**Kick-off: wood cook stove with oven and hot-water reservoir**

Country households and holiday cabins want one appliance that cooks, bakes, heats water and warms the kitchen without mains power or piped water. We plan 2,000 a year. It is an upper-middle product: it stands in view, so finish counts, but it has to earn its price.

**Room and handling**
- At most 1,150 mm wide and 750 mm deep with everything shut; cooking surface 600 to 760 mm above the floor.
- At most 115 kg dry.
- At least 200 mm clear beneath, for cleaning the hearth.

**Use**
- Two 260 mm pots side by side, one of them over open flame when wanted; 400 N of pots in all.
- Hot covers are lifted with a hook of 3 mm wire.
- Oven of at least 25 L. Its open door stays level with a 100 N dish anywhere on it.
- At least 3 L of hot water drawn at the front, filled by hand, never under pressure.
- Logs up to 400 mm long. A log rolling against the fire door must not open it.
- People must be kept off the hot edge of the top. Whatever does that will be leaned on: 200 N downward anywhere along it.
- Doors, ash removal and fire controls work with one hand at 40 N or less. Controls stay where they are set.

**Chimney**
- Standard 110 mm pipe, leaving from the top or the back as the house requires; draught 10 to 20 Pa.
- All smoke passages can be swept with the stove in place.

**Approval**
- Type test for solid-fuel cookers, EN 16510, including outside temperatures.

**Means**
We have a normal stove maker's works, with sheet-metal, welding, machining, coating and assembly shops. Outside suppliers cover ferrous and non-ferrous castings, forgings, pressings, springs, glass, refractories, plating, seals and fittings.

---

**Where the smoke goes**

The height limit settles the layout. An oven above the fire would need 200 mm of leg, about 250 mm for ash and air, 196 mm of firebox, 217 mm of oven, a 91 mm flue and the top: about 970 mm against 760. So the fire stands on the left, the oven in the middle and the water on the right. Trough, oven and right-hand flue take about 740 mm, and the body becomes 790 x 520 mm.

Flame runs under the cooktop and over the oven. For even baking the smoke must also go down the right side, under the oven and up a riser to the chimney. That long path is poor for lighting a cold stove, so the riser gets a second port, level with the flue over the oven. A plate on a rod covers it for baking. The port is 125 x 70 mm, about 8,700 mm², more than the 7,300 mm² in the narrowest part of the flue collar. Pulling the knob 135 mm clears it. A swinging flap would need less pull but would sweep through the flue; the sliding plate stays close beside the riser. A spring clip pinches the rod, to hold any setting. Its legs are to be set to press with 22 N each, which at a friction of 0.35 gives 15 N to move it.

Under the oven, a baffle sends the smoke round its free end. A 260 x 140 mm hatch in the floor on each side of it opens the bottom flue for sweeping.

For the two outlets, I give the collar and a blank the same stepped rim. One sits in the cooktop, the other is clamped on the back, and they change places. The spigot tapers from 109 to 107 mm for the 110 mm pipe.

**A top that grows**

The cooktop is grey iron, 885 x 600 mm, 7 mm thick with ribs and bosses to 16 mm. A flat 16 mm plate would weigh about 20 kg more and break the mass limit. The two cooking holes are 295 mm apart, which leaves 35 mm between 260 mm pots. Each has a ring and a centre lid on steps, so the left one opens to the flame.

The four studs that hold it sit 431 mm from its middle. With the top 300 K hotter than the walls, each moves out by 431 x 11e-6 x 300 = 1.4 mm. M6 studs in 9 mm holes allow 1.5 mm. On a guessed 300 K that leaves almost nothing for errors of position, so the holes must be widened before release. A 2 mm slit runs from the hole over the fire to the edge.

The firebox trough and the ash walls below it are 505 mm long and grow about 2 mm. They stop 6.5 mm short of front and back and press into 8 mm ceramic-fibre felt. The oven is screwed to the front only.

**Firebox**

Fireclay slabs 190 mm tall line the left and rear, and 114 mm splits line the right, where flame must cross to the oven. An 8 mm iron plate over felt lines the front, because the type test measures the outside there. Between that plate and the rear slab are 461 mm for logs. The plate's sill stands 15 mm above the door opening's and holds them back. Two iron guards cover the fire side of the oven's roof, with 9.5 mm of still air below.

The fire door's latch is a stainless tongue that hangs by its weight and laps the back of the sill by 8 mm. A push from inside only loads it; a quarter turn frees it. The air door tilts to 35 degrees, and wave washers under self-locking nuts hold its angle. The ash drawer slides between runners and pulls right out.

**Oven door as a shelf**

A side-hung door cannot carry a dish, so this one drops about bottom pivots. Two curved stays, 22 x 3 mm, hook behind the front panel 91 mm above the pivots. The worst case is 100 N at an outer corner, 254 mm out, with everything on one stay: 100 x 254 / 91 = 280 N. At the stay's root that is 280 x 84 / 242 mm³ = 97 MPa, in steel that yields at 235. Chains would be simpler but would hang in the way of the dish. The stays pass through slots in the front, so each needs a pocket to shut it off from the flue.

**Water**

A tank on the cooktop would take a pot's place, so the reservoir hangs in the down flue. It is deep-drawn 304 stainless, 150 mm across, without a seam. A folded square tank would hold more, but with welded seams in the smoke. Beside the round one about 35,000 mm² stays free for the smoke. The loose lid lets steam out. The tap's shank passes through a welded socket with an O-ring, and a steel sleeve carries the hand's force into the front panel instead of the 1 mm tank.

**Making it at 2,000 a year**

Cooktop, covers, collar, grate and liners are green-sand castings: walls of 4 mm or more, draft, and 2 mm of play at the seats. Walls, flues and oven are laser-cut and bent, with corner reliefs and flanges for spot welds, so no large press tools are needed. The visible doors are drawn from 1 mm steel, and one small pressing serves both air door and drawer. Front, sides, doors and oven are enamelled; back, floor and flue sheets get heat-resistant paint. Legs and door surrounds are die-cast aluminium, with even walls and windows along the die's pull. Columns and base trim are 430 stainless. A rail of 20 x 2 mm steel tube, chromed, runs round the front and sides, 42 to 50 mm clear of the top's hot edge.

Tap, bricks, rope, O-ring and fasteners are bought, in standard sizes except for the tap's long shank and the taller slabs.

**Assembly**

Ash walls, trough, baffle and riser are welded up on the floor pan. The front is built up with its surrounds, oven and oven door, and stands in the pan with the sides. The damper goes in, then the back. Trim, columns and legs follow, then the lining, guards and grate, the fire door and the air door. The cooktop goes on, then the rail. The reservoir is hung, its tap fitted and tested with water, and drawer and covers finish it.

**Check against the brief**

- Width: met, 1,018 mm over the rail brackets. Depth: met, 675 mm from rail to spigot, or 726 mm with the damper pulled. Cooking surface: met, 685 mm.
- Mass: met, about 104 kg. Clearance: met, 220 mm under the hatch screws.
- Pots: spacing met. For 400 N, I estimate 75 MPa in the worst leg even at 500 N, against a yield of some 160; to be tested.
- Cover hook: met for the lids, by a 7 mm eye, and for the blank and reservoir lid, by pockets with a bar. Each ring has a 7 mm eye too, midway across it at the front; without one, the hook could only catch under the ring's inner edge. Being off the middle, the eye still lets the ring hang tilted, so that is to be tested, and the test must show that hot iron can't slip off the hook.
- Rail: met at the front and sides; the back edge has none. A tube there would run into a pipe rising close behind the back outlet, so the instructions have the stove stand with its back to a wall, to keep people from getting behind it. The buyer has yet to say whether that will do, so the back edge stays open. The load is met by calculation: with 200 N at mid-front the tube sees at most 200 x 990 / 4 / 464 = 107 MPa, and with 200 N at a front corner the bracket's arm sees about 87 MPa, both against a yield of 235.
- Oven: met, 295 x 215 x 450 mm, 28.5 L. Level door: met by calculation; even without the panel, the surround's bar sees 280 x 71 x 137 / 208 / 142 = 92 MPa of some 160. Strength against a door let fall: missed. It could put about 550 N on each hook, which takes the surround's bars past their yield if the panel gives no help. The bars must be made strong enough to take the blow without the panel, and the stays with them, whose roots already see 550 x 84 / 242 = 191 MPa; the sections have to be worked out together with the force, which grows as the bars stiffen, and then tested with a falling door.
- Water: met, about 3.3 L by the tap if brim-full; 3 L needs filling only to 25 mm below the rim. Some 0.5 L stays below the tap's seat and must be ladled out.
- Logs and fire door: met, by 461 mm of room for 400 mm logs and the latch's 8 mm lap.
- Pipe: met at both outlets, with 1 to 3 mm of play. Behaviour at 10 to 20 Pa: to be tested.
- Sweeping: met, through hatches and top openings, though each hatch has four screws and the reservoir, with 11 mm free on one side, must come out first.
- Hand forces: damper about 15 N and oven catch about 21 N by estimate; to be tested, as is the holding of settings, with the damper's spring hot. The ash drawer, 440 mm long, has only a knob to carry it by; for one hand it needs a bail over its middle.
- EN 16510: to be tested. I have no temperatures yet for the lined front or the oven's roof.
- Volume: not shown; the processes suit 2,000 a year, but the shop hours must be worked out. Price: not costed.

Some weak spots stay open. Doors close metal to metal, so draught draws a little uncontrolled air. The shut damper keeps a 1 mm gap, about 390 mm² round the port. Both need tighter seals if the type test finds too much leakage. The oven door has no counterweight, and the drawer has no detent; it must get a stop, so that hot ash can't be pulled out by mistake.

I have yet to put the stronger oven bars and stays, the wider stud holes and the drawer's bail and stop into the model that follows; they hold up its release.

design.py (build123d, millimetres) builds the pieces and their assembly, and ends with product, the parts list, where each made piece names the folder of its shop programs. Its other words: bodies: what moves as one, the first standing still; joins: how the copies of a body hold; joints: a tree, each at 0 in the pose drawn; after: joints that move first; holds_by: the pair that keeps a setting, or hand, or load; stops: copies that meet at the end of a range; order: each copy with the way it comes from, and how far; show: about six seconds of the product at work; comes_out: pulls right out; bends: pressed aside as the other moves; carries: the load of its use; yearly: how many are made in a year; spec: the ratings, loads, sizes and flows of such a product; turn: leaves its place by turning. Part 1 of 2:

FILE: design.py
from functools import cache
from math import cos, radians, sin, sqrt, tan

from build123d import *


# Body; heights are from the floor
BODY_W, BODY_D, BASE_Z, TOP_Z = 790, 520, 225, 685
SKIN, WALL_T, INNER, FLOOR_T, TRIM_T = 1, 1.2, 1.5, 2, 0.8  # sheet gauges
CORNER, CORNER_LAP, WALL_FOOT = 11, 14.5, 30  # the walls lap on a bevel behind each column
LAP, PAN_RIM, TOP_FLANGE, SIDE_FLANGE = 18, 24, 33, 12  # flanges
SEAL_T, SEAL_W, END_GAP, ROPE_D = 8, 20, 6.5, 16  # the hot partitions stop short of the walls and grow into felt
COLUMN_W, COLUMN_R, COLUMN_SCREW_Z = 27, 10, (277, 612)
BAR_H, BAR_SCREW_Z = 34, 239
M4_HOLE, M5_HOLE, M6_HOLE, M8_HOLE, RIVET_HOLE, FRAME_THREAD, FRAME_DRILL = 4.8, 5.8, 6.6, 9, 3.1, 5.9, 7

# Cooktop
TOP_W, TOP_D, TOP_R, TOP_T = 885, 600, 15, 7
TOP_H, RIB_W, BOSS_D, STEP, COVER_T, LEDGE, SEAT_PLAY = 16, 16, 28, 5, 9, 9, 2  # ribs and seats
SAND_DRAFT, SAND_R = 3, 2
HOB_X, HOB_Y, RING_D, LID_D, DISH_D, HOOK_EYE, SLIT_W = (-213, 82), -62, 236, 146, 66, 7, 2
FLUE_X, FLUE_Y, BLANK_D, FLUE_D = 304, 135, 130, 110  # 110 mm stove pipe; collar and blank change places between back and top
LIFT_DEEP, LIFT_BAR = 13, (10, 5)  # lifting pocket and the bar across it
STUD_X, STUD_Y, STUD_L = 325, 283, 35  # the fire door's upper pivot comes out behind the stud
STUD_HOLE, TOP_THREAD, SUNK_HEAD = 9, 10.5, 13.44  # room for the cooktop to grow; ISO 10642 M6 heads of the rail screws
WALL_TOP, FLOOR_Z, INSIDE = TOP_Z - TOP_H, BASE_Z + FLOOR_T, BODY_D / 2 - WALL_T

# Guard rail
RAIL_D, RAIL_WALL, RAIL_R, RAIL_X, RAIL_Z, RAIL_FRONT = 20, 2, 80, 495, 674, -360
BRACKET_Y, BRACKET_T, EYE_D, CAP_D, CAP_H, CAP_PLUG = (-200, 240), 5, 28, 24, 7, 6
BRACKET_X, BRACKET_FOOT, BRACKET_REACH, VENT_D, VENT_AT = 420, 36, 20, 3, 40  # foot under the cooktop and vents under the tube

# Legs: height, stand-out from the body's faces, corner radius, wall
# The wall is taken level, so it is larger where the instep lies flat
LEG_FOOT = [(0, 20, 6, 4), (20, 20, 6, 4), (25, 15, 5, 4), (56, 15, 5, 4), (61, 19, 6, 6), (66, 18, 6, 5)]
LEG_BODY = [LEG_FOOT[-1], (76, 9, 6, 8), (85, -8, 6, 15), (95, -24, 6, 7), (111, -29, 7, 5), (128, -26, 8, 4),
            (145, -19, 10, 4), (163, -11, 12, 4), (181, -4, 14, 4), (198, -1, 16, 4), (215, -3, 16, 4)]
LEG_LIP = [LEG_BODY[-1], (218, 5, 18, 0), (221, 7, 18, 0), (BASE_Z, 5, 18, 0)]
LEG_EDGE = [(29, 56), (37, 70), (52, 92), (71, 127), (90, 163), (100, 198), (103, 215)]  # reach along a face, height
LEG_PANEL = [(17, 0, 197), (90, 0, 197), (46, 28, 116)]
LEG_WINDOWS = [[(28, 3, 187), (47, 3, 187), (38, 10, 166)], [(59, 3, 187), (78, 3, 187), (66, 10, 166)],
               [(40, 16, 153), (60, 16, 153), (47, 25, 130)]]
LEG_PLATE, LEG_CUT, LEG_BOLTS, LEG_PULL = 5, 128, [(62, 30), (30, 62)], Vector(-1, -1, 0.04)

# Fire side
FIRE_X, FRAME_W, FRAME_RIM, FRAME_H, CROSSBAR, DIE_DRAFT = -225, 208, 4.5, 10, 18, 2
ASH_Z, AIR_Z, FIRE_Z, SMALL_BAY, FIRE_BAY = 323, 427, 561, 86, 146
FIRE_DOOR = dict(w=188, h=140, depth=20, corner=16, edge=11, panel=(142, 74))
SMALL_DOOR = dict(w=194, h=80, depth=18, corner=10, edge=6, panel=(142, 42))
EMBOSS, BEAD, RIM_GAP = 2, 8, 0.25  # gap for the enamel under a door's rim
KNUCKLE_T, KNUCKLE_BORE, KNUCKLE_W, HINGE_OUT, LUG_L, LUG_W, LUG_GAP, LUG_DRAFT = 2, 4.4, 24, 15, 6.5, 8.8, 0.4, 1.5
AIR_KNUCKLE, FIRE_KNUCKLE = 80, 50
FRAME_SCREW, CORNER_SCREW, WASHER_GAP, SETTING_NUT = 70, (97, 70.5), 0.6, 4
FIRE_HOLE, AIR_HOLE, ASH_HOLE = (160, 112), (160, 70), (176, 62)  # openings in the front
AIR_SWING, FIRE_SWING, OVEN_SWING, SPACER_D, SPACER_BORE, SPACER_L = 35, 182, 90, 12, 7, 10
SPINDLE_D, SPINDLE_COLLAR, SPINDLE_HOLE, LATCH_PLAY, PIN_D, PIN_AT = 8, 12, 8.6, 0.15, 3, 6  # turn latch; enamel fills its play
TONGUE, TONGUE_BEVEL, SHIELD_STUDS = (26, 64, 4), (6, 2), [(-45, 0), (45, 0)]
CHEEK_X, CHEEK_H, CHEEK_FOOT, CHEEK_HOOK = 74, 60, 15, 6
BRICK, SLAB_H, TROUGH_W, TROUGH_Z, TROUGH_LIP = (32, 230, 114), 190, 264, 473, 15  # standard firebrick splits, and taller slabs
FIRE_FRONT, LOG_GUARD, GUARD, GUARD_RIB = (260, 188, 8), 15, (204, 228, 5), (8, 12)  # iron liners
GRATE, GRATE_HOLE, GRATE_Y, GRATE_SLOTS, GRATE_PITCH, GRATE_SLOT = (95, 450, 10), (156, 340), -12, 4, 16, 8  # one of two halves
TRAY, RUNNER, RUNNER_FLARE, RUNNER_PLAY = (172, 440, 58), (14, 400, 16), (10, 4), 2
KNOB_D, KNOB_L, KNOB_HEAD, KNOB_STEM, KNOB_THREAD = 28, 26, 11, 14, 14.5

# Oven
OVEN_X, OVEN_Z, OVEN_FRAME_W, OVEN_FRAME_BAR, OVEN_FRAME_Z = 69, 469, 333, 7, (335, 605)
OVEN_DOOR = dict(w=311, h=254, depth=22, corner=14, edge=10, panel=(208, 162), bead=True)
HANDLE_Y, HANDLE_SPAN, HANDLE_OUT, HANDLE_D, ROSE_D, ROSE_H, HANDLE_THREAD = 62, 80, 34, (10, 16), 20, 4, 9
OVEN_W, OVEN_H, OVEN_D, OVEN_LIP, OVEN_SCREW = 295, 215, 450, 6, (100, 115)
OVEN_FRAME_H, STAY_T, STAY_R, STAY_W, STAY_ARM, STAY_HOOK, PIVOT_OUT = 12, 3, 76, 22, 13, (8, 14), 8
POCKET, POCKET_Z, POCKET_LIP, POCKET_RETURN = (23, 94, 134), 379, 10, 30
CATCH_T, CATCH_W, CATCH_DEEP, CATCH_HUMP, CATCH_RAMP, CATCH_RIVETS = 0.6, 20, 30, 1.9, 30, [(-22, -5), (-22, 5)]
RACK_W, RACK_D, RACK_ROD, RACK_R, RACK_GAP, RACK_WIRE, RACK_WIRES, RACK_Z = 291, 410, 6, 12, 0.5, 4, 9, 445

# Flues
DAMPER_Z = 628
RISER_Y, RISER_PLAY, BAFFLE_X, GUIDE_Y = 40, 1, 10, -30
DAMPER_ROD, ROD_HOLE, ROD_THREAD, ROD_STUD, DAMPER_L, DAMPER_GAP, DAMPER_TRAVEL = 10, 11.2, 12, 20, 145, 1, 135
GRIP_T, GRIP_W, GRIP_L, GRIP_BASE = 0.8, 20, 35, 28  # friction spring on the rod
PORT, LOW_PORT, LOW_Z, COLLAR_Z, COLLAR_L, COLLAR_WALL = (125, 70), (170, 100), 283, 560, 40, 4
CLEAT_R, CLEAT_T, CLEAT_W, CLEAT_TOE, CLEAT_HEEL = 71, 2, 24, 14, 12
SOOT_AT, SOOT_HOLE, SOOT_LAP, SOOT_SPAN = [(170, -90), (60, 150)], (260, 140), 20, 180  # a hatch in the floor on each side of the baffle

# Water
TANK_X, TANK_Y, TANK_SEAT, TAP_Z, FLANGE_D, FLANGE_H, FLANGE_R, FLANGE_T = 304, -139, 184, 476, 54, 12, 6, 0.8
TAP_OUT, TAP_HANDLE, TAP_HANDLE_W, LID_POCKET = 42, 62, 38, 44
TANK_D, TANK_H, TANK_R, SOCKET_D, SOCKET_L, SOCKET_PROUD = 150, 232, 6, 30, 16, 5
SOCKET_BORE, O_RING, GLAND_D, GLAND_L, GLAND_LEAD, BACK_NUT = 21.25, (20, 2.5), 25, 3.4, 0.3, (27, 5)  # the O-ring is squeezed 19%
SLEEVE_D, SLEEVE_WALL, WELD_PLAY = 30, 4, 0.4
PIPE_D, PIPE_PITCH = 20.955, 1.814  # G1/2, ISO 228
TAP_SEAT, TAP_BORE, TAP_PITCH, TAP_TURNS = 4, 10.5, 2, 4

# Sizes that follow
RAIL_END, PARTITION, LINING = BRACKET_Y[1] + BRACKET_T, INSIDE - END_GAP, INSIDE - SEAL_T
KNUCKLE_R = KNUCKLE_BORE / 2 + KNUCKLE_T
FIRE_HINGE, AIR_HINGE = -FIRE_DOOR["w"] / 2 - KNUCKLE_R, -SMALL_DOOR["h"] / 2 - KNUCKLE_R
LINER_OUT = OVEN_DOOR["depth"] - SKIN - SPACER_L - INNER
PIVOT_Z, STAY_X = OVEN_Z - OVEN_DOOR["h"] / 2, OVEN_DOOR["w"] / 2 + STAY_T / 2
LATCH_OUT, TONGUE_OUT = FIRE_DOOR["depth"] + EMBOSS + LATCH_PLAY, -WALL_T - LATCH_PLAY - TONGUE[2]
OVEN_TOP, OVEN_SIDE = OVEN_Z + OVEN_H / 2 + SKIN, OVEN_W / 2 + SKIN
RISER_X, ROPE_SEAT = OVEN_X + OVEN_SIDE + RISER_PLAY, OVEN_TOP - ROPE_D
DAMPER_X, DAMPER_Y = RISER_X - DAMPER_GAP - INNER - DAMPER_ROD / 2, GUIDE_Y + DAMPER_TRAVEL
ROD_L = BODY_D / 2 + DAMPER_Y + DAMPER_L - 20
RUNNER_Z, BRICK_X = ASH_Z - TRAY[2] / 2, (TROUGH_W - BRICK[0]) / 2
SOCKET_Y = TANK_Y - TANK_D / 2 - SOCKET_PROUD
SHANK_L, SLEEVE_L = BODY_D / 2 + SOCKET_Y + SOCKET_L + BACK_NUT[1] + 3, BODY_D / 2 + SOCKET_Y + FLANGE_H - FLANGE_T
CROSSBARS = (ASH_Z + (SMALL_BAY + CROSSBAR) / 2, AIR_Z + (SMALL_BAY + CROSSBAR) / 2)
CROSSBAR_SCREWS = [(s * FRAME_SCREW, z - AIR_Z) for s in (-1, 1) for z in CROSSBARS]
CORNER_SCREWS = [(s * CORNER_SCREW[0], FIRE_Z - AIR_Z + CORNER_SCREW[1]) for s in (-1, 1)]
FIRE_FRAME_SCREWS = CROSSBAR_SCREWS + CORNER_SCREWS
OVEN_CATCH = Pos(0, OVEN_H / 2 - OVEN_LIP) * Rot(Z=90)
OVEN_BAR_X = (OVEN_FRAME_W - OVEN_FRAME_BAR) / 2
OVEN_FRAME_SCREWS = [(s * x, z - OVEN_Z) for s in (-1, 1) for x, z in  # away from where the stays' hooks bend the bars
                     ((OVEN_BAR_X, 362), (OVEN_BAR_X, 570), (140, OVEN_FRAME_Z[1] - OVEN_FRAME_BAR / 2))]
GRIP_SCREW = OVEN_FRAME_SCREWS[-1]
SOOT_SCREWS = [(s * SOOT_SPAN / 2, t * (SOOT_HOLE[1] + SOOT_LAP) / 2) for s in (-1, 1) for t in (-1, 1)]
OVEN_SCREWS = [(s * OVEN_SCREW[0], t * OVEN_SCREW[1]) for s in (-1, 1) for t in (-1, 1)]
STUDS = [(s * STUD_X, t * STUD_Y) for s in (-1, 1) for t in (-1, 1)]
BRACKET_BOLTS = [(s * BRACKET_X, y - s * BRACKET_REACH) for s in (1, -1) for y in BRACKET_Y]
SEATS = [*((x, HOB_Y, RING_D) for x in HOB_X), (FLUE_X, FLUE_Y, BLANK_D), (TANK_X, TANK_Y, TANK_SEAT)]
CORNERS = [Pos(x * BODY_W / 2, y * BODY_D / 2) * Rot(Z=90 * k) for k, (x, y) in enumerate([(-1, -1), (1, -1), (1, 1), (-1, 1)])]
WALLS = [Rot(Z=90 * k) * Pos(0, -(BODY_W if k % 2 else BODY_D) / 2) for k in range(4)]
UP, DOWN = (Align.CENTER, Align.CENTER, Align.MIN), (Align.CENTER, Align.CENTER, Align.MAX)
CUT = Mode.SUBTRACT


def facing(point, way):
    return Plane(point, z_dir=way).location


def block(x0, x1, y0, y1, z0, z1):
    return Solid.make_box(x1 - x0, y1 - y0, z1 - z0, Plane((x0, y0, z0)))


def sheet_section(line, t, r=None):
    """Section of sheet t thick that lies to the left of a line, bent to the inside radius r at each corner."""
    r, near = r or t, [Vector(p) for p in line]
    lefts = [Vector(0, 0, 1).cross(b - a).normalized() for a, b in zip(near, near[1:])]
    far = [p + (m + n) * t / (1 + m.dot(n)) for p, m, n in zip(near, lefts[:1] + lefts, lefts + lefts[-1:])]
    with BuildSketch() as sheet:
        Polygon(*near, *far[::-1], align=None)
        for p, q, m, n in zip(near[1:], far[1:], lefts, lefts[1:]):
            inner, outer = (q, p) if m.cross(n).Z > 0 else (p, q)
            fillet(sheet.vertices().sort_by_distance(inner)[0], r)
            fillet(sheet.vertices().sort_by_distance(outer)[0], r + t)
    return sheet.face()


def folded(plane, line, t, start, end, r=None):
    """That section drawn in a plane, running from start to end along the third axis."""
    along = Vector(*map(abs, plane.z_dir))
    return Solid.extrude(Pos(along * start) * (plane * sheet_section(line, t, r)), along * (end - start))


def turned(*profile):
    """Solid of revolution about Z from (radius, height) points; a third number rounds that corner."""
    with BuildPart() as part:
        with BuildSketch(Plane.XZ) as half:
            with BuildLine():
                Polyline(*(p[:2] for p in profile), close=True)
            make_face()
            for r, z, radius in (p for p in profile if len(p) > 2):
                fillet(half.vertices().sort_by_distance((r, z))[0], radius)
        revolve(axis=Axis.Z)
    return part.part


def tapped(d, core, thread, depth=None):
    """Blind tapped hole down from z = 0, drilled to that depth or two millimetres past the thread."""
    depth = depth or thread + 2
    return turned((0, 0), (d / 2, 0), (d / 2, -thread), (core / 2, -thread), (core / 2, -depth), (0, -depth - 0.3 * core))


def drafted(w, h, r, z0, z1, draft):
    """Rounded rectangle at z0 that narrows toward z1 (widens if the draft is negative)."""
    less = abs(z1 - z0) * tan(radians(draft))
    with BuildPart() as part:
        for z, inset in ((z0, 0), (z1, less)):
            with BuildSketch(Plane.XY.offset(z)):
                RectangleRounded(w - 2 * inset, h - 2 * inset, r - inset)
        loft(ruled=True)
    return part.part


# ---- Top

def seat(d, depth):
    """Stepped hole for a ring or lid."""
    r, slope = d / 2, tan(radians(SAND_DRAFT))
    return turned((0, 0), (r + STEP * slope, 0), (r, -STEP, SAND_R), (r - LEDGE, -STEP), (r - LEDGE + (depth - STEP) * slope, -depth), (0, -depth))


def cooktop_casting():
    x, y = BODY_W / 2 - 3, BODY_D / 2
    with BuildPart() as top:
        add(drafted(TOP_W, TOP_D, TOP_R, -STEP, 0, SAND_DRAFT))
        fillet(top.edges().group_by(Axis.Z)[-1], 2)
        add(drafted(TOP_W, TOP_D, TOP_R, -STEP, -TOP_T, SAND_DRAFT))
        # Ribs over the walls and the riser, and two stiffeners
        ribs = [(-x, -y, x, -y), (-x, y, x, y), (-x, -y, -x, y), (x, -y, x, y), (RISER_X, RISER_Y, x, RISER_Y),
                (RISER_X, RISER_Y, RISER_X, y), (sum(HOB_X) / 2, -y, sum(HOB_X) / 2, y), (-x, FLUE_Y, RISER_X, FLUE_Y)]
        add([Pos((x0 + x1) / 2, (y0 + y1) / 2) * drafted(x1 - x0 + RIB_W, y1 - y0 + RIB_W, 6, -TOP_T, -TOP_H, 15) for x0, y0, x1, y1 in ribs])
        pad = STUD_Y + BOSS_D / 2 - y
        add([Pos(cx, (y + pad / 2) * cy / STUD_Y) * drafted(BOSS_D, pad, 6, -TOP_T, -TOP_H, 15) for cx, cy in STUDS])
        bosses = [(cx, cy, d + RIB_W) for cx, cy, d in SEATS] + [(*p, BOSS_D) for p in BRACKET_BOLTS]
        add([Pos(cx, cy, -TOP_H) * Solid.make_cone(d / 2 - 2.5, d / 2, TOP_H - TOP_T) for cx, cy, d in bosses])
        underside = top.faces().filter_by(Plane.XY).filter_by_position(Axis.Z, -TOP_T - 0.1, 0.1 - TOP_T)
        rim = underside.sort_by(lambda face: face.bounding_box().size.X)[-1].outer_wire().edges()
        fillet([edge for edge in underside.edges() if edge not in rim], SAND_R)
        add([Pos(cx, cy) * seat(d, TOP_H) for cx, cy, d in SEATS], mode=CUT)
        with Locations((HOB_X[0] - 150, HOB_Y)):  # the ribs part under the slit
            add(drafted(120, 12, 3, -COVER_T, -TOP_H, -15), mode=CUT)
    return top.part


def make_cooktop():
    with BuildPart() as top:
        add(cooktop_casting())
        # Expansion slit from the hole over the fire to the edge
        add(block(-TOP_W / 2, HOB_X[0], HOB_Y - SLIT_W / 2, HOB_Y + SLIT_W / 2, -TOP_H, 0), mode=CUT)
        with Locations(*(Pos(*p, -TOP_H) * Rot(X=180) for p in STUDS)):
            add(tapped(6, 5, TOP_THREAD), mode=CUT)
        with Locations(*BRACKET_BOLTS):
            CounterSinkHole(M6_HOLE / 2, SUNK_HEAD / 2, TOP_H, 90)
    return top.part


def cover(d):
    """Stepped iron disc that lies flush in a seat of that diameter."""
    r, draft = d / 2 - SEAT_PLAY, STEP * tan(radians(SAND_DRAFT))
    return turned((0, 0), (r - draft, 0), (r, -STEP), (r - LEDGE, -STEP, SAND_R), (r - LEDGE - draft, -COVER_T), (0, -COVER_T))


def ring_casting():
    with BuildPart() as ring:
        add(cover(RING_D))
        add(seat(LID_D, COVER_T), mode=CUT)
    return ring.part


def make_ring():
    with BuildPart() as ring:
        add(ring_casting())
        with Locations((0, -(RING_D + LID_D) / 4)):  # midway across the ring, at the front
            Hole(HOOK_EYE / 2)
    return ring.part


def lid_casting():
    r = DISH_D / 2
    with BuildPart() as lid:
        add(cover(LID_D))
        add(turned((0, 0), (r, 0), (r - STEP, -STEP), (0, -STEP)), mode=CUT)
        add(drafted(14, DISH_D + 4, 3, -STEP, 0, 10))  # lifting bar
        fillet(lid.edges().filter_by(Axis.Y).group_by(Axis.Z)[0], SAND_R)
    return lid.part


def make_lid():
    with BuildPart() as lid:
        add(lid_casting())
        Hole(HOOK_EYE / 2)
    return lid.part


def pocket_boss(d, t):
    """What holds a lifting pocket under a plate t thick."""
    r, deep = d / 2, LIFT_DEEP + STEP
    return turned((0, 0), (r + 12, 0), (r + 12, -t), (r + 7, -t, SAND_R), (r + 3, -deep, SAND_R), (0, -deep))


def lifting_pocket(d):
    """Cored pocket, bridged by a bar that a hook or lifter passes under."""
    with BuildPart() as bar:
        Box(d + 2, *LIFT_BAR, align=DOWN)
        fillet(bar.edges().filter_by(Axis.X).group_by(Axis.Z)[0], SAND_R)
    return turned((0, 0), (d / 2, 0), (d / 2 - 3, -LIFT_DEEP, SAND_R), (0, -LIFT_DEEP)) - bar.part


def make_flue_blank():
    with BuildPart() as blank:
        add(cover(BLANK_D))
        add(pocket_boss(DISH_D, COVER_T))
        add(lifting_pocket(DISH_D), mode=CUT)
    return blank.part


def make_rail():
    with BuildPart() as rail:
        with BuildLine():
            FilletPolyline((-RAIL_X, RAIL_END), (-RAIL_X, RAIL_FRONT), (RAIL_X, RAIL_FRONT), (RAIL_X, RAIL_END), radius=RAIL_R)
        with BuildSketch(Plane((-RAIL_X, RAIL_END), z_dir=(0, -1, 0))):
            Circle(RAIL_D / 2)
            Circle(RAIL_D / 2 - RAIL_WALL, mode=CUT)
        sweep()
        with Locations(*((s * RAIL_X, RAIL_END - VENT_AT) for s in (-1, 1))):
            Cylinder(VENT_D / 2, RAIL_D, align=DOWN, mode=CUT)
    return rail.part


def make_rail_bracket():
    foot, top, half = BRACKET_X - RAIL_X, WALL_TOP - RAIL_Z, BRACKET_FOOT / 2
    root = top - 2 * BRACKET_T - 2
    with BuildPart() as bracket:
        with BuildSketch(Plane.XZ.offset(-BRACKET_T / 2)):
            Polygon((0, 7), (foot + half + 8, root + 8), (foot + half + 4, root), (foot - half, root), (foot - half, root - 12),
                    (foot + half, root - 17), (0, -7), align=None)
            Circle(EYE_D / 2)
            Circle((RAIL_D + WELD_PLAY) / 2, mode=CUT)
        extrude(amount=BRACKET_T)
        add(folded(Plane.YZ, [(BRACKET_T / 2, root), (BRACKET_T / 2, top), (-BRACKET_REACH - 12, top)], BRACKET_T, foot - half, foot + half))
        with Locations((foot, -BRACKET_REACH, top)):
            Hole(M6_HOLE / 2, BRACKET_T)
    return bracket.part


def make_rail_cap():
    spigot = (RAIL_D - WELD_PLAY) / 2 - RAIL_WALL
    with BuildPart() as cap:
        Cylinder(CAP_D / 2, CAP_H, align=UP)
        fillet(cap.edges().sort_by(Axis.Z)[-1], CAP_H - 1)
        Cylinder(spigot, CAP_PLUG, align=DOWN)
        chamfer(cap.edges().sort_by(Axis.Z)[0], 0.5)
    return cap.part

# ---- Body

def wall(width, bevel, flange):
    """Wall with its face on y = 0: bevelled ends, two feet, and a top flange that turns in (or out, if negative)."""
    x, lap, span = width / 2 - bevel, CORNER_LAP / sqrt(2), width / 2 - WALL_FOOT
    root = WALL_TOP - 3 * WALL_T
    with BuildPart() as sheet:
        add(folded(Plane.XY, [(-x - lap, lap), (-x, 0), (x, 0), (x + lap, lap)], WALL_T, BASE_Z, root, 4))
        top = WALL_TOP if flange > 0 else WALL_TOP - WALL_T
        add(folded(Plane.YZ, [(flange, top), (0, top), (0, root)], WALL_T, -span, span))
        add(block(-span, span, 0, WALL_T, BASE_Z, FLOOR_Z + FLOOR_T + 0.5), mode=CUT)
        with Locations(*(facing((s * (width - CORNER) / 2, CORNER / 2, z), (s, -1, 0)) for s in (-1, 1) for z in COLUMN_SCREW_Z)):
            Hole(M5_HOLE / 2, 3)
        with Locations(Plane.XZ.shift_origin((0, 0, BAR_SCREW_Z))):
            Hole(M5_HOLE / 2, WALL_T)
        if flange < 0:
            with Locations(*((s * STUD_X, BODY_D / 2 - STUD_Y, WALL_TOP) for s in (-1, 1))):
                Hole(STUD_HOLE / 2, WALL_T)
    return sheet.part


def make_front():
    with BuildPart() as front:
        add(wall(BODY_W, CORNER, -TOP_FLANGE))
        with BuildSketch(Plane.XZ):
            for z, size in ((FIRE_Z, FIRE_HOLE), (AIR_Z, AIR_HOLE), (ASH_Z, ASH_HOLE)):
                with Locations((FIRE_X, z)):
                    RectangleRounded(*size, 2)
            with Locations((OVEN_X, OVEN_Z - OVEN_LIP / 2)):
                RectangleRounded(OVEN_W - 2 * SKIN, OVEN_H - OVEN_LIP, 2)
            # With its pivots out, the open oven door drops until its hooks pass these slots
            with Locations(*((OVEN_X + s * STAY_X, PIVOT_Z + STAY_R + STAY_W / 2 + 0.5) for s in (-1, 1))):
                Rectangle(STAY_T + 2, STAY_W + STAY_HOOK[0] + 3, align=(Align.CENTER, Align.MAX))
            with Locations(*((OVEN_X + x, OVEN_Z + z) for x, z in OVEN_SCREWS)):
                Circle(M5_HOLE / 2)
            with Locations(*((OVEN_X + x, OVEN_Z + z) for x, z in OVEN_FRAME_SCREWS), *((FIRE_X + x, AIR_Z + z) for x, z in FIRE_FRAME_SCREWS)):
                Circle(M4_HOLE / 2)
            with Locations((DAMPER_X, DAMPER_Z)):
                Circle(ROD_HOLE / 2)
            with Locations((TANK_X, TAP_Z)):
                Circle((SLEEVE_D + WELD_PLAY) / 2)
        extrude(amount=-WALL_T, mode=CUT)
    return front.part


def make_side():
    with BuildPart() as side:
        add(wall(BODY_D, CORNER + WALL_T * sqrt(2), SIDE_FLANGE))
    return side.part


def make_back():
    with BuildPart() as back:
        add(wall(BODY_W, CORNER, -TOP_FLANGE))
        with BuildSketch(Plane.XZ):
            with Locations((-FLUE_X, COLLAR_Z)):
                Circle(BLANK_D / 2 - LEDGE)
                with PolarLocations(CLEAT_R, 2, 90):
                    Circle(M5_HOLE / 2)
        extrude(amount=-WALL_T, mode=CUT)
    return back.part


def make_floor_pan():
    x, y, gap = BODY_W / 2, BODY_D / 2, WALL_FOOT + 1
    with BuildPart() as pan:
        for plane, half, run in ((Plane.XZ, x + FLOOR_T, y - gap), (Plane.YZ, y + FLOOR_T, x - gap)):
            add(folded(plane, [(-half, PAN_RIM), (-half, 0), (half, 0), (half, PAN_RIM)], FLOOR_T, -run, run))
        with Locations(*(w * Pos(0, 0, BAR_SCREW_Z - BASE_Z) * Rot(X=90) for w in WALLS)):
            Hole(M5_HOLE / 2, FLOOR_T)
        with Locations(*(c * Pos(*p) for c in CORNERS for p in LEG_BOLTS)):
            Hole(M8_HOLE / 2, FLOOR_T)
        with BuildSketch():
            with Locations(*SOOT_AT):
                RectangleRounded(*SOOT_HOLE, 10)
                with Locations(*SOOT_SCREWS):
                    Circle(M5_HOLE / 2)
        extrude(amount=FLOOR_T, mode=CUT)
    return pan.part


def make_column():
    crest = CORNER + FLOOR_T
    with BuildPart() as column:
        add(folded(Plane.XY, [(COLUMN_W, 0), (crest, -FLOOR_T), (-FLOOR_T, crest), (0, COLUMN_W)], TRIM_T, BASE_Z, WALL_TOP - 0.5, COLUMN_R))
        with Locations(*(facing((CORNER / 2, CORNER / 2, z), (-1, -1, 0)) for z in COLUMN_SCREW_Z)):
            Hole(M5_HOLE / 2, 2)
    return column.part


def make_corner_shoe():
    out, end = FLOOR_T + TRIM_T, COLUMN_W + 4
    crest = CORNER - TRIM_T * sqrt(2) + out
    with BuildPart() as shoe:
        add(folded(Plane.XY, [(end, -out), (crest, -out), (-out, crest), (-out, end)], TRIM_T, 0, BAR_H, COLUMN_R + TRIM_T))
    return shoe.part


def base_bar(width):
    half = width / 2 - COLUMN_W - 0.5
    with BuildPart() as bar:
        add(folded(Plane.YZ, [(-FLOOR_T, 0), (-FLOOR_T, PAN_RIM + 1), (0, BAR_H)], TRIM_T, -half, half))
        with Locations(Pos(0, -FLOOR_T, BAR_SCREW_Z - BASE_Z) * Rot(X=90)):
            Hole(M5_HOLE / 2, TRIM_T)
    return bar.part


def make_long_bar():
    return base_bar(BODY_W)


def make_short_bar():
    return base_bar(BODY_D)


def quarter(rows, inside=False, ruled=False, far=200):
    """All that lies behind the leg's two faces, or behind their walls."""
    with BuildPart() as part:
        for z, out, r, thick in rows:
            edge, r = (thick - out, max(r - 3, 4)) if inside else (-out, r)
            with BuildSketch(Plane.XY.offset(z)) as level:
                Polygon((edge, edge), (far + edge, edge), (far + edge, far + edge), (edge, far + edge), align=None)
                fillet(level.vertices().sort_by_distance((-far, -far))[0], r)
        loft(ruled=ruled)
    return part.part


@cache
def leg_forms(below=0):
    """The leg's outside, what is taken from behind it, and the panels and windows sunk in from outside."""
    foot = [(-below, *LEG_FOOT[0][1:]), *LEG_FOOT[1:]]
    outside = quarter(foot, ruled=True) + quarter(LEG_BODY) + quarter(LEG_LIP, ruled=True)
    sole, neck = [(-60, *LEG_FOOT[0][1:]), *LEG_FOOT[1:]], [LEG_BODY[-1], (BASE_Z - LEG_PLATE, *LEG_BODY[-1][1:])]
    hollow = quarter(sole, True, True) + quarter(LEG_BODY, True) + quarter(neck, True)
    with BuildPart() as trim:
        with BuildSketch(Plane.XZ):
            with BuildLine():
                Spline(*LEG_EDGE)
                Polyline(LEG_EDGE[-1], (LEG_EDGE[-1][0], 300), (300, 300), (300, 0), (LEG_EDGE[0][0], 0), LEG_EDGE[0])
            make_face()
        extrude(amount=300, both=True)
    diagonal = Plane((0, 0, 0), z_dir=(1, -1, 0))
    beyond = facing((LEG_CUT / 2, LEG_CUT / 2, BASE_Z), -LEG_PULL) * block(-400, 400, -400, 400, 0, 300)

    def prism(points, out, back, taper):
        face = Face(Wire.make_polygon(points))
        ends = [Wire.make_polygon([face.center() + (Vector(p) - face.center()) * k + LEG_PULL * d for p in points])
                for k, d in ((1 + taper, out), (1 - taper, -back))]
        return Solid.make_loft(ends, ruled=True)

    panel = prism(LEG_PANEL, 12, 12, 0.03) - Pos(1.2, 1.2) * quarter(LEG_BODY)
    windows = [prism(points, 10, 10, 0.15) for points in LEG_WINDOWS]
    behind = [hollow, trim.part, trim.part.mirror(diagonal), beyond]
    return outside, behind, [panel, panel.mirror(diagonal)], windows + [w.mirror(diagonal) for w in windows]


def make_leg():
    outside, behind, panels, windows = leg_forms()
    with BuildPart() as leg:
        add(outside)
        for cutter in behind:
            add(cutter, mode=CUT)
        add(panels, mode=CUT)
        add(windows, mode=CUT)
        with Locations(*((*p, BASE_Z) for p in LEG_BOLTS)):
            Hole(M8_HOLE / 2, LEG_PLATE)
    return leg.part


# ---- Doors and surrounds: x to the right, y up, z out of the front

def lug():
    with BuildPart() as part:
        add(drafted(LUG_L, LUG_W, 1.5, 0, HINGE_OUT + 4.2, LUG_DRAFT))
        fillet(part.edges().group_by(Axis.Z)[-1], 0.9)
    return part.part


def fire_pivots(further=0):
    """Where each pivot's axis leaves its lug; z points away from the knuckle."""
    reach = KNUCKLE_W / 2 + LUG_GAP + LUG_L + further
    return ([facing((FIRE_HINGE, FIRE_Z - AIR_Z + s * (FIRE_KNUCKLE + reach), HINGE_OUT), (0, s, 0)) for s in (-1, 1)]
            + [facing((s * (AIR_KNUCKLE + WASHER_GAP + SETTING_NUT + reach), AIR_HINGE, HINGE_OUT), (s, 0, 0)) for s in (-1, 1)])


def fire_surround_casting():
    low, high = ASH_Z - SMALL_BAY / 2 - FRAME_RIM - AIR_Z, FIRE_Z + FIRE_BAY / 2 + FRAME_RIM - AIR_Z
    with BuildPart() as frame:
        with Locations((0, (low + high) / 2)):
            add(drafted(FRAME_W, high - low, 8, 0, FRAME_H, DIE_DRAFT))
        add([Pos(0, z - AIR_Z) * drafted(FRAME_W - 2 * FRAME_RIM, bay, 4, 0, FRAME_H, -DIE_DRAFT - 1)
             for z, bay in ((ASH_Z, SMALL_BAY), (AIR_Z, SMALL_BAY), (FIRE_Z, FIRE_BAY))], mode=CUT)
        fillet(frame.edges().group_by(Axis.Z)[-1], 1.2)
        # Crossbars are cored from behind, round their screw bosses
        with Locations(*((0, z - AIR_Z) for z in CROSSBARS)):
            add(drafted(FRAME_W - 2 * FRAME_RIM, CROSSBAR - 5.5, 3, 0, FRAME_H - 4, 4), mode=CUT)
        fillet(frame.edges().filter_by_position(Axis.Z, FRAME_H - 4.01, FRAME_H - 3.99), 0.6)
        with Locations(*CROSSBAR_SCREWS):
            Cone(4.2, 4.7, FRAME_H - 4, align=UP)
        with Locations(*CORNER_SCREWS):  # bosses that hold the top corners and the upper hinge down
            Cone(4.8, 4.4, FRAME_H - 0.5, align=UP)
        with Locations(*(Pos(p.position.X, p.position.Y) * Rot(Z=a) for p, a in zip(fire_pivots(-LUG_L / 2), (90, 90, 0, 0)))):
            add(lug())
        with Locations(*FIRE_FRAME_SCREWS):  # cored for the tapping drill
            Cone(1.5, 1.3, FRAME_DRILL - 0.5, align=UP, mode=CUT)
    return frame.part


def make_fire_surround():
    with BuildPart() as frame:
        add(fire_surround_casting())
        with Locations(*FIRE_FRAME_SCREWS):
            add(tapped(4, 3.3, FRAME_THREAD, FRAME_DRILL), rotation=(180, 0, 0), mode=CUT)
        with Locations(*fire_pivots(-LUG_L / 2)):
            Hole(2, LUG_L / 2 + 0.5)
    return frame.part


def oven_surround_casting():
    low, high = (z - OVEN_Z for z in OVEN_FRAME_Z)
    with BuildPart() as frame:
        with Locations((0, high - 200)):
            add(drafted(OVEN_FRAME_W, 400, 5, 0, OVEN_FRAME_H, DIE_DRAFT))
            add(drafted(OVEN_FRAME_W - 2 * OVEN_FRAME_BAR, 400 - 2 * OVEN_FRAME_BAR, 3, 0, OVEN_FRAME_H, -DIE_DRAFT), mode=CUT)
        fillet(frame.edges().group_by(Axis.Z)[-1], 2)
        split(bisect_by=Plane((0, PIVOT_Z - OVEN_Z), z_dir=(0, 1, 0)))
        with Locations(*((s * OVEN_BAR_X, PIVOT_Z - OVEN_Z) for s in (-1, 1))):
            add(drafted(OVEN_FRAME_BAR + 0.2, 2 * (PIVOT_Z - OVEN_Z - low), 1.5, 0, PIVOT_OUT + 6, LUG_DRAFT))
    return frame.part


def make_oven_surround():
    with BuildPart() as frame:
        add(oven_surround_casting())
        with Locations(Pos(0, PIVOT_Z - OVEN_Z, PIVOT_OUT) * Rot(Y=90)):
            Hole(2.5)
        with Locations(*OVEN_FRAME_SCREWS):
            add(tapped(4, 3.3, FRAME_THREAD, FRAME_DRILL), rotation=(180, 0, 0), mode=CUT)
    return frame.part


def door_form(w, h, depth, corner, edge, panel, bead=False, inset=0, below=0):
    """The outside of a drawn door, or its inside if inset by the sheet's thickness."""
    face, shift = depth - inset, 2 * inset * tan(radians(17.5))
    with BuildPart() as form:
        with BuildSketch(Plane.XY.offset(-below)):
            RectangleRounded(w - 2 * inset, h - 2 * inset, corner - inset)
        extrude(amount=face + below)
        fillet(form.edges().group_by(Axis.Z)[-1], edge - inset)
        add(drafted(panel[0] - shift, panel[1] - shift, 8 - shift / 2, face, face + EMBOSS, 55))
        if bead:
            add(drafted(panel[0] - 2 * BEAD + shift, panel[1] - 2 * BEAD + shift, 2 + shift / 2, face, face + EMBOSS, -55), mode=CUT)
    return form.part


def door(size, holes, d):
    with BuildPart() as pan:
        add(door_form(**size, below=-RIM_GAP))
        add(door_form(**size, inset=SKIN), mode=CUT)
        with Locations(*holes):
            Hole(d / 2)
    return pan.part


def make_fire_door():
    return door(FIRE_DOOR, [(0, 0)], SPINDLE_HOLE)


def make_small_door():
    return door(SMALL_DOOR, [(0, 0)], M6_HOLE)


def make_oven_door():
    return door(OVEN_DOOR, [(s * HANDLE_SPAN / 2, HANDLE_Y) for s in (-1, 1)], M5_HOLE)


def make_knuckle():
    with BuildPart() as knuckle:
        with BuildSketch(Plane.YZ):
            Circle(KNUCKLE_R)
            Circle(KNUCKLE_BORE / 2, mode=CUT)
            Polygon((0, 0), (0.6 * KNUCKLE_R * 3, -0.6 * KNUCKLE_R * 3 * tan(radians(88))), (3 * KNUCKLE_R, 0), align=None, mode=CUT)
            Polygon((KNUCKLE_BORE / 2, 0), (KNUCKLE_BORE / 2, 1 - HINGE_OUT), (KNUCKLE_R, 1 - HINGE_OUT), (KNUCKLE_R, 0), align=None)
        extrude(amount=KNUCKLE_W / 2, both=True)
    return knuckle.part


def make_fire_shield():
    with BuildPart() as shield:
        with BuildSketch():
            RectangleRounded(FIRE_DOOR["w"] - 8, FIRE_DOOR["h"] - 8, FIRE_DOOR["corner"] - 4)
            Circle(SPINDLE_HOLE / 2, mode=CUT)
            with Locations(*SHIELD_STUDS):
                Circle(M5_HOLE / 2, mode=CUT)
        extrude(amount=INNER)
    return shield.part


def make_oven_liner():
    x, y, rise = OVEN_DOOR["w"] / 2 - OVEN_DOOR["corner"], OVEN_DOOR["h"] / 2 - OVEN_DOOR["edge"], SPACER_L + INNER
    with BuildPart() as liner:
        add(folded(Plane.YZ, [(-y, rise), (-y, 0), (y, 0), (y, rise)], INNER, -x, x))
        with Locations(*((s * HANDLE_SPAN / 2, HANDLE_Y) for s in (-1, 1))):
            Hole(M5_HOLE / 2, INNER)
        with Locations(OVEN_CATCH), Locations(*CATCH_RIVETS):
            Hole(RIVET_HOLE / 2, INNER)
    return liner.part


def make_spacer():
    with BuildPart() as spacer:
        Cylinder(SPACER_D / 2, SPACER_L, align=UP)
        Hole(SPACER_BORE / 2)
    return spacer.part


def make_catch():  # hairpin spring whose ramp bears behind the opening's edge at x = 0
    ramp, foot = tan(radians(CATCH_RAMP)), LINER_OUT - CATCH_T
    line = [(-28, foot), (-15, foot), (-15, -CATCH_DEEP), (-7, -CATCH_DEEP), (CATCH_HUMP, -WALL_T - CATCH_HUMP / ramp), (-2, 2 / ramp - WALL_T)]
    with BuildPart() as catch:
        add(folded(Plane.XZ, line, CATCH_T, -CATCH_W / 2, CATCH_W / 2, 4 * CATCH_T))
        with Locations(*((*p, LINER_OUT) for p in CATCH_RIVETS)):
            Hole(RIVET_HOLE / 2, 1)
    return catch.part


def make_air_stop():  # cheek whose hook meets the back of the front above the air opening
    face, edge, back = SMALL_DOOR["depth"] - SKIN, AIR_HOLE[1] / 2 - AIR_HINGE, HINGE_OUT + WALL_T
    # Height above the hinge and depth behind it with the door open, turned back into the shut door
    hook = [(edge - 4, back), (edge + CHEEK_HOOK, back), (edge + CHEEK_HOOK, back + 8), (edge - 20, back + 12)]
    hook = [Vector(AIR_HINGE, HINGE_OUT) + Vector(up, -behind).rotate(Axis.Z, -AIR_SWING) for up, behind in hook]
    with BuildPart() as stop:
        add(folded(Plane.XZ, [(CHEEK_X + CHEEK_FOOT, face), (CHEEK_X, face), (CHEEK_X, 0)], INNER, -CHEEK_H / 2, CHEEK_H / 2))
        with BuildSketch(Plane.YZ.offset(CHEEK_X)):
            Polygon(*hook[::-1], (CHEEK_H / 2, 0), (-CHEEK_H / 2, 0), align=None)
        extrude(amount=INNER)
    return stop.part


def make_stay():  # x out of the front, y up, about the door's pivot; its hook meets the back of the front
    inner, outer, back = STAY_R - STAY_W / 2, STAY_R + STAY_W / 2, PIVOT_OUT + WALL_T
    with BuildPart() as stay:
        with BuildSketch() as plate:
            Circle(outer)
            Circle(inner, mode=CUT)
            with Locations((0, -back)):
                Rectangle(2 * outer, 2 * outer, align=(Align.MAX, Align.MIN), mode=Mode.INTERSECT)
            with Locations((-outer - STAY_HOOK[0], -back)):
                Rectangle(outer + STAY_HOOK[0] - sqrt(inner**2 - back**2), STAY_HOOK[1], align=(Align.MIN, Align.MAX))
            with Locations((0, (outer + STAY_ARM) / 2)):
                SlotCenterToCenter(outer + STAY_ARM, STAY_ARM, rotation=90)
            fillet(plate.vertices().sort_by_distance((-STAY_ARM / 2, inner))[0], 5)
            Circle(2.7, mode=CUT)
        extrude(amount=STAY_T / 2, both=True)
    return stay.part


def knob_form():
    with BuildPart() as knob:
        with BuildSketch(Plane.XZ) as half:
            neck = KNOB_L - KNOB_HEAD
            Polygon((0, 0), (KNOB_STEM / 2, 0), (KNOB_STEM / 2, neck - 3), (KNOB_D / 2, neck + 2), (KNOB_D / 2, KNOB_L), (0, KNOB_L), align=None)
            fillet(half.vertices().sort_by_distance((KNOB_D, KNOB_L))[0], 4)
            fillet(half.vertices().sort_by_distance((KNOB_D / 2, neck))[0], 2)
            fillet(half.vertices().sort_by_distance((KNOB_STEM / 2, neck))[0], 3)
        revolve(axis=Axis.Z)
    return knob.part


def make_knob():
    with BuildPart() as knob:
        add(knob_form())
        add(tapped(6, 5, KNOB_THREAD), rotation=(180, 0, 0), mode=CUT)
    return knob.part


def make_latch_knob():  # pinned on the spindle
    r, deep = SPINDLE_D / 2, KNOB_THREAD + 2
    with BuildPart() as knob:
        add(knob_form())
        add(turned((0, 0), (r, 0), (r, deep), (0, deep + 0.6 * r)), mode=CUT)
        with Locations(Pos(0, 0, PIN_AT) * Rot(Y=90)):
            Hole(PIN_D / 2)
    return knob.part

def make_latch_spindle():  # turns in the door and its shield
    r, collar, tip = SPINDLE_D / 2 - 0.05, LINER_OUT - LATCH_PLAY, LATCH_OUT + KNOB_THREAD
    with BuildPart() as spindle:
        add(turned((0, TONGUE_OUT), (SPINDLE_COLLAR / 2, TONGUE_OUT), (SPINDLE_COLLAR / 2, collar), (r, collar), (r, tip), (0, tip)))
        chamfer(spindle.edges().sort_by(Axis.Z)[-1], 0.5)
        with Locations(Pos(0, 0, LATCH_OUT + PIN_AT) * Rot(Y=90)):
            Hole(PIN_D / 2)
    return spindle.part

def make_latch_tongue():  # hangs behind the sill by its weight; the bevels draw the door in
    (wide, reach, t), (run, rise) = TONGUE, TONGUE_BEVEL
    x = wide / 2
    with BuildPart() as tongue:
        with BuildSketch(Plane.XZ.offset(-x)):
            Polygon((-x, 0), (x, 0), (x, t - rise), (x - run, t), (run - x, t), (-x, t - rise), align=None)
        extrude(amount=reach + x)
        Hole((SPINDLE_COLLAR + WELD_PLAY) / 2)
    return tongue.part


def handle_casting():
    with BuildPart() as handle:
        for a in map(radians, range(0, 181, 15)):
            x, z = HANDLE_SPAN / 2, HANDLE_OUT - ROSE_H
            with BuildSketch(Plane((x * cos(a), 0, ROSE_H + z * sin(a)), x_dir=(0, 1, 0), z_dir=(-x * sin(a), 0, z * cos(a)))):
                Circle((HANDLE_D[0] + (HANDLE_D[1] - HANDLE_D[0]) * sin(a) ** 2) / 2)
        loft()
        with GridLocations(HANDLE_SPAN, 0, 2, 1):
            add(turned((0, 0), (ROSE_D / 2, 0), (ROSE_D / 2, ROSE_H / 2), (ROSE_D / 2 - 3, ROSE_H + 0.3), (0, ROSE_H + 0.3)))
    return handle.part


def make_handle():
    with BuildPart() as handle:
        add(handle_casting())
        with GridLocations(HANDLE_SPAN, 0, 2, 1):
            add(tapped(5, 4.2, HANDLE_THREAD), rotation=(180, 0, 0), mode=CUT)
    return handle.part


# ---- Inside

def wall_seal(*strips):
    """Felt behind one end of the firebox, with strips (x0, x1, z0, z1) where the other partitions meet that wall."""
    x, leg = OVEN_X - OVEN_SIDE - INNER - FIRE_X, ASH_HOLE[0] / 2
    legs = [(FIRE_X + s * (leg + 2), FIRE_X + s * (leg + LAP), FLOOR_Z + FLOOR_T, TROUGH_Z) for s in (-1, 1)]
    with BuildPart() as seal:
        with BuildSketch():
            for x0, x1, z0, z1 in ((FIRE_X - x, FIRE_X + x, TROUGH_Z - 4, WALL_TOP), *legs, *strips):
                with Locations(((x0 + x1) / 2, (z0 + z1) / 2)):
                    Rectangle(abs(x1 - x0), z1 - z0)
        extrude(amount=SEAL_T)
    return seal.part


def make_front_seal():
    with BuildPart() as seal:
        add(wall_seal())
        with Locations((FIRE_X, FIRE_Z)):  # clear of the latch's tongue
            Box(FIRE_HOLE[0] + 4, 2 * TONGUE[1] + 8, SEAL_T, align=UP, mode=CUT)
    return seal.part


def make_back_seal():
    half = SEAL_W / 2
    return wall_seal((FIRE_X, RISER_X, OVEN_TOP - half, OVEN_TOP + half), (RISER_X - half, RISER_X + half, FLOOR_Z + FLOOR_T, WALL_TOP))


def make_ash_wall():
    x, y, high, relief = ASH_HOLE[0] / 2, PARTITION, TROUGH_Z - INNER - FLOOR_Z, 2.5 * INNER
    with BuildPart() as sheet:
        add(folded(Plane.XZ, [(x - LAP, 0), (x + INNER, 0), (x + INNER, high - INNER), (x + LAP, high - INNER)], INNER, relief - y, y - relief))
        add(folded(Plane.XY, [(x + LAP, y), (x, y), (x, -y), (x + LAP, -y)], INNER, relief, high - relief))
    return sheet.part


def make_runner():
    (wide, long, high), (run, drop) = RUNNER, RUNNER_FLARE
    y = long / 2 + 2 * INNER
    with BuildPart() as runner:
        add(folded(Plane.XZ, [(0, -high), (0, 0), (-wide, 0)], INNER, -long / 2, long / 2))
        add(folded(Plane.YZ, [(y + run, -drop), (y, 0), (-y, 0), (-y - run, -drop)], INNER, -wide, -3 * INNER))  # flared ends lead in
    return runner.part


def make_drawer_runner():  # painted with the base, where the oven's are enamelled
    return make_runner()


def make_trough():  # its lip keeps the left slabs upright, and its ledge carries the rope beside the oven
    x, top, ledge = TROUGH_W / 2 + INNER, SLAB_H + 1 + INNER, ROPE_SEAT - INNER - TROUGH_Z
    line = [(TROUGH_LIP - x, top), (-x, top), (-x, -INNER), (x, -INNER), (x, ledge), (OVEN_X - OVEN_SIDE - 2 - FIRE_X, ledge)]
    with BuildPart() as trough:
        add(folded(Plane.XZ, line, INNER, -PARTITION, PARTITION))
        with BuildSketch():
            with Locations((0, GRATE_Y)):
                RectangleRounded(*GRATE_HOLE, 6)
        extrude(amount=-INNER, mode=CUT)
    return trough.part


def make_fire_front():  # lines the front of the firebox; its sill stands above the door's and keeps the logs back
    wide, high, t = FIRE_FRONT
    with BuildPart() as plate:
        add(drafted(wide, high, 8, 0, t, SAND_DRAFT))
        with Locations((0, FIRE_Z + LOG_GUARD / 2 - TROUGH_Z - high / 2)):
            add(drafted(FIRE_HOLE[0], FIRE_HOLE[1] - LOG_GUARD, 8, 0, t, -SAND_DRAFT), mode=CUT)
    return plate.part


def make_oven_guard():  # hooks over a brick at x = 0 and stands on the oven's roof, with still air between
    (wide, long, t), (rib, lip) = GUARD, GUARD_RIB
    edge = -BRICK[0] / 2 - rib - 5
    with BuildPart() as guard:
        with Locations((edge + wide / 2, 0)):
            add(drafted(wide, long, 6, 0, t, SAND_DRAFT))
        for x, deep in ((edge + rib, lip), (edge + wide - rib, TROUGH_Z + BRICK[2] - OVEN_TOP)):
            with Locations((x, 0)):
                add(drafted(rib, long - rib, 3, 0, -deep, SAND_DRAFT))
        underside = guard.faces().filter_by(Plane.XY).sort_by(Axis.Z)[-2]
        fillet([e for wire in underside.inner_wires() for e in wire.edges()], SAND_R)
    return guard.part


def make_grate():  # the right half; each half goes out flat through the fire door
    slot, boss = GRATE_HOLE[1] / 2 - 22, GRATE_HOLE[0] / 2 - 3 * SEAT_PLAY
    with BuildPart() as grate:
        with Locations(((GRATE[0] + SEAT_PLAY) / 2, 0)):
            add(drafted(*GRATE[:2], 6, 0, GRATE[2], SAND_DRAFT))
        with Locations((boss / 2 + 2 * SEAT_PLAY, 0)):
            add(drafted(boss, GRATE_HOLE[1] - 2 * SEAT_PLAY, 6, 0, -STEP, SAND_DRAFT))
            fillet(grate.faces().filter_by(Plane.XY).sort_by(Axis.Z)[1].inner_wires()[0].edges(), SAND_R)
            with GridLocations(GRATE_PITCH, slot + 12, GRATE_SLOTS, 2):
                for end in (GRATE[2], -STEP):
                    add(drafted(GRATE_SLOT, slot, 3, 0, end, -SAND_DRAFT), mode=CUT)
    return grate.part


def make_ash_tray():
    x, y, high = TRAY[0] / 2, TRAY[1], TRAY[2]
    with BuildPart() as tray:
        add(folded(Plane.XZ, [(-x, high), (-x, 0), (x, 0), (x, high)], SKIN, 2.5 * SKIN, y - 2.5 * SKIN))
        add(folded(Plane.YZ, [(0, high), (0, 0), (y, 0), (y, high)], SKIN, 2.5 * SKIN - x, x - 2.5 * SKIN))
        with Locations(Pos(0, 0, high / 2) * Rot(X=90)):
            Hole(8, SKIN)
    return tray.part


def make_oven_shell():
    x, z, half = OVEN_SIDE, OVEN_H / 2 + SKIN, OVEN_SCREW[0] + 30
    low, high = (POCKET_Z - OVEN_Z + rise for rise in (POCKET_RETURN - POCKET_LIP - POCKET[2] / 2, POCKET[2] / 2 + POCKET_LIP))
    with BuildPart() as shell:
        add(folded(Plane.XZ, [(x, -z), (x, z), (0, z)], SKIN, 0, INSIDE + PARTITION))
        add(block(0, half + 1, 0, 3 * SKIN, z - SKIN, z), mode=CUT)
        add(folded(Plane.YZ, [(0, z + LAP), (0, z - SKIN), (3 * SKIN, z - SKIN)], SKIN, 0, half))
        # Each side runs down to close a stay's pocket, and is flanged on the front above it
        add(block(x - SKIN, x, 0, POCKET[1] + POCKET_LIP, low, -z))
        add(block(x - SKIN, x, 0, 3 * SKIN, high + 3, z - LAP + 1), mode=CUT)
        add(folded(Plane.XY, [(x - SKIN, 3 * SKIN), (x - SKIN, 0), (x + POCKET_LIP, 0)], SKIN, high + 4, z - LAP))
        mirror(about=Plane.YZ)
        with Locations(*(Pos(u, 0, v) * Rot(X=90) for u, v in OVEN_SCREWS)):
            Hole(M5_HOLE / 2, SKIN)
    return shell.part


def make_stay_pocket():  # on the oven's side at x = 0, it shuts a stay and its slot off from the flue
    (x, y, high), lip, relief = POCKET, POCKET_LIP, 2.5 * SKIN
    z = high / 2
    with BuildPart() as pocket:
        # A return at each end laps the oven's side, so that the same pocket, turned over, is shut on the left too
        add(folded(Plane.XZ, [(0, POCKET_RETURN - z), (0, -z), (x, -z), (x, z), (0, z), (0, z - POCKET_RETURN)], SKIN, relief, y - relief))
        add(folded(Plane.XY, [(x + lip, SKIN), (x, SKIN), (x, y), (SKIN, y), (SKIN, y + lip)], SKIN, relief - z, z - relief))
    return pocket.part


def make_oven_floor():
    x, z, half, back = OVEN_W / 2, OVEN_H / 2, OVEN_SCREW[0] + 30, OVEN_D
    with BuildPart() as floor:
        add(folded(Plane.XZ, [(-x, LAP - z), (-x, -z - SKIN), (x, -z - SKIN), (x, LAP - z)], SKIN, 0, back - 2 * SKIN))
        add(block(-half - 1, half + 1, 0, 3 * SKIN, -z - SKIN, -z), mode=CUT)
        add(folded(Plane.YZ, [(3 * SKIN, -z), (0, -z), (0, -z - SKIN - LAP)], SKIN, -half, half))
        rear = [(back - 3 * SKIN, -z - SKIN), (back + SKIN, -z - SKIN), (back + SKIN, z - SKIN), (back + LAP, z - SKIN)]
        add(folded(Plane.YZ, rear, SKIN, 3 * SKIN - x, x - 3 * SKIN))
        add(folded(Plane.XY, [(-x, back + LAP), (-x, back), (x, back), (x, back + LAP)], SKIN, 2 * SKIN - z, z - 3 * SKIN))
        with Locations(*(Pos(u, 0, v) * Rot(X=90) for u, v in OVEN_SCREWS)):
            Hole(M5_HOLE / 2, SKIN)
    return floor.part


def make_rack_frame():
    x, y = (RACK_W - RACK_ROD) / 2, (RACK_D - RACK_ROD) / 2
    with BuildPart() as frame:
        with BuildLine():
            FilletPolyline((x, RACK_GAP / 2), (x, y), (-x, y), (-x, -y), (x, -y), (x, -RACK_GAP / 2), radius=RACK_R)
        with BuildSketch(Plane((x, RACK_GAP / 2), z_dir=(0, 1, 0))):
            Circle(RACK_ROD / 2)
        sweep()
    return frame.part


def make_rack_wire():
    with BuildPart() as wire:
        Cylinder(RACK_WIRE / 2, RACK_D, align=UP)
        chamfer(wire.edges().filter_by(GeomType.CIRCLE), 0.5)
    return wire.part


def make_riser():
    x, y, high = BODY_W / 2 - FLOOR_T - RISER_X, PARTITION - RISER_Y, WALL_TOP - 0.5 - FLOOR_Z
    with BuildPart() as riser:
        add(folded(Plane.XY, [(0, y), (0, 0), (x, 0), (x, LAP)], INNER, 0, high))
        add(block(x - SIDE_FLANGE, x, 0, LAP, high - 3, high), mode=CUT)
        add(block(18.5, x - 18.5, 0, INNER, 0, 3 * INNER), mode=CUT)
        add(folded(Plane.YZ, [(0, 3 * INNER), (0, 0), (LAP, 0)], INNER, 20, x - 20))
        with BuildSketch(Plane.YZ):
            with Locations((DAMPER_Y + DAMPER_L / 2 - RISER_Y, DAMPER_Z - 4 - FLOOR_Z)):
                RectangleRounded(*PORT, 6)
            with Locations((y / 2, LOW_Z - FLOOR_Z)):
                RectangleRounded(*LOW_PORT, 6)
        extrude(amount=INNER, mode=CUT)
    return riser.part


def make_baffle():
    high = OVEN_Z - OVEN_H / 2 - SKIN - FLOOR_Z
    with BuildPart() as baffle:
        add(folded(Plane.YZ, [(LAP, high), (0, high), (0, 0), (LAP, 0)], INNER, 0, RISER_X - BAFFLE_X))
    return baffle.part


def make_damper_plate():
    with BuildPart() as plate:
        add(folded(Plane.XZ, [(-LAP, 0), (0, 0), (0, WALL_TOP - 2 - OVEN_TOP)], INNER, 0, DAMPER_L))
    return plate.part


def make_damper_rod():
    with BuildPart() as rod:
        Cylinder(DAMPER_ROD / 2, ROD_L, align=DOWN)
        add(tapped(6, 5, ROD_THREAD), mode=CUT)
    return rod.part


def make_damper_guide():
    high = DAMPER_Z - OVEN_TOP
    with BuildPart() as guide:
        add(folded(Plane.YZ, [(-LAP - 6, 0), (0, 0), (0, high + 12)], INNER, -22, 12))
        with Locations(Pos(0, 0, high) * Rot(X=90)):
            Hole(ROD_HOLE / 2, INNER)
    return guide.part
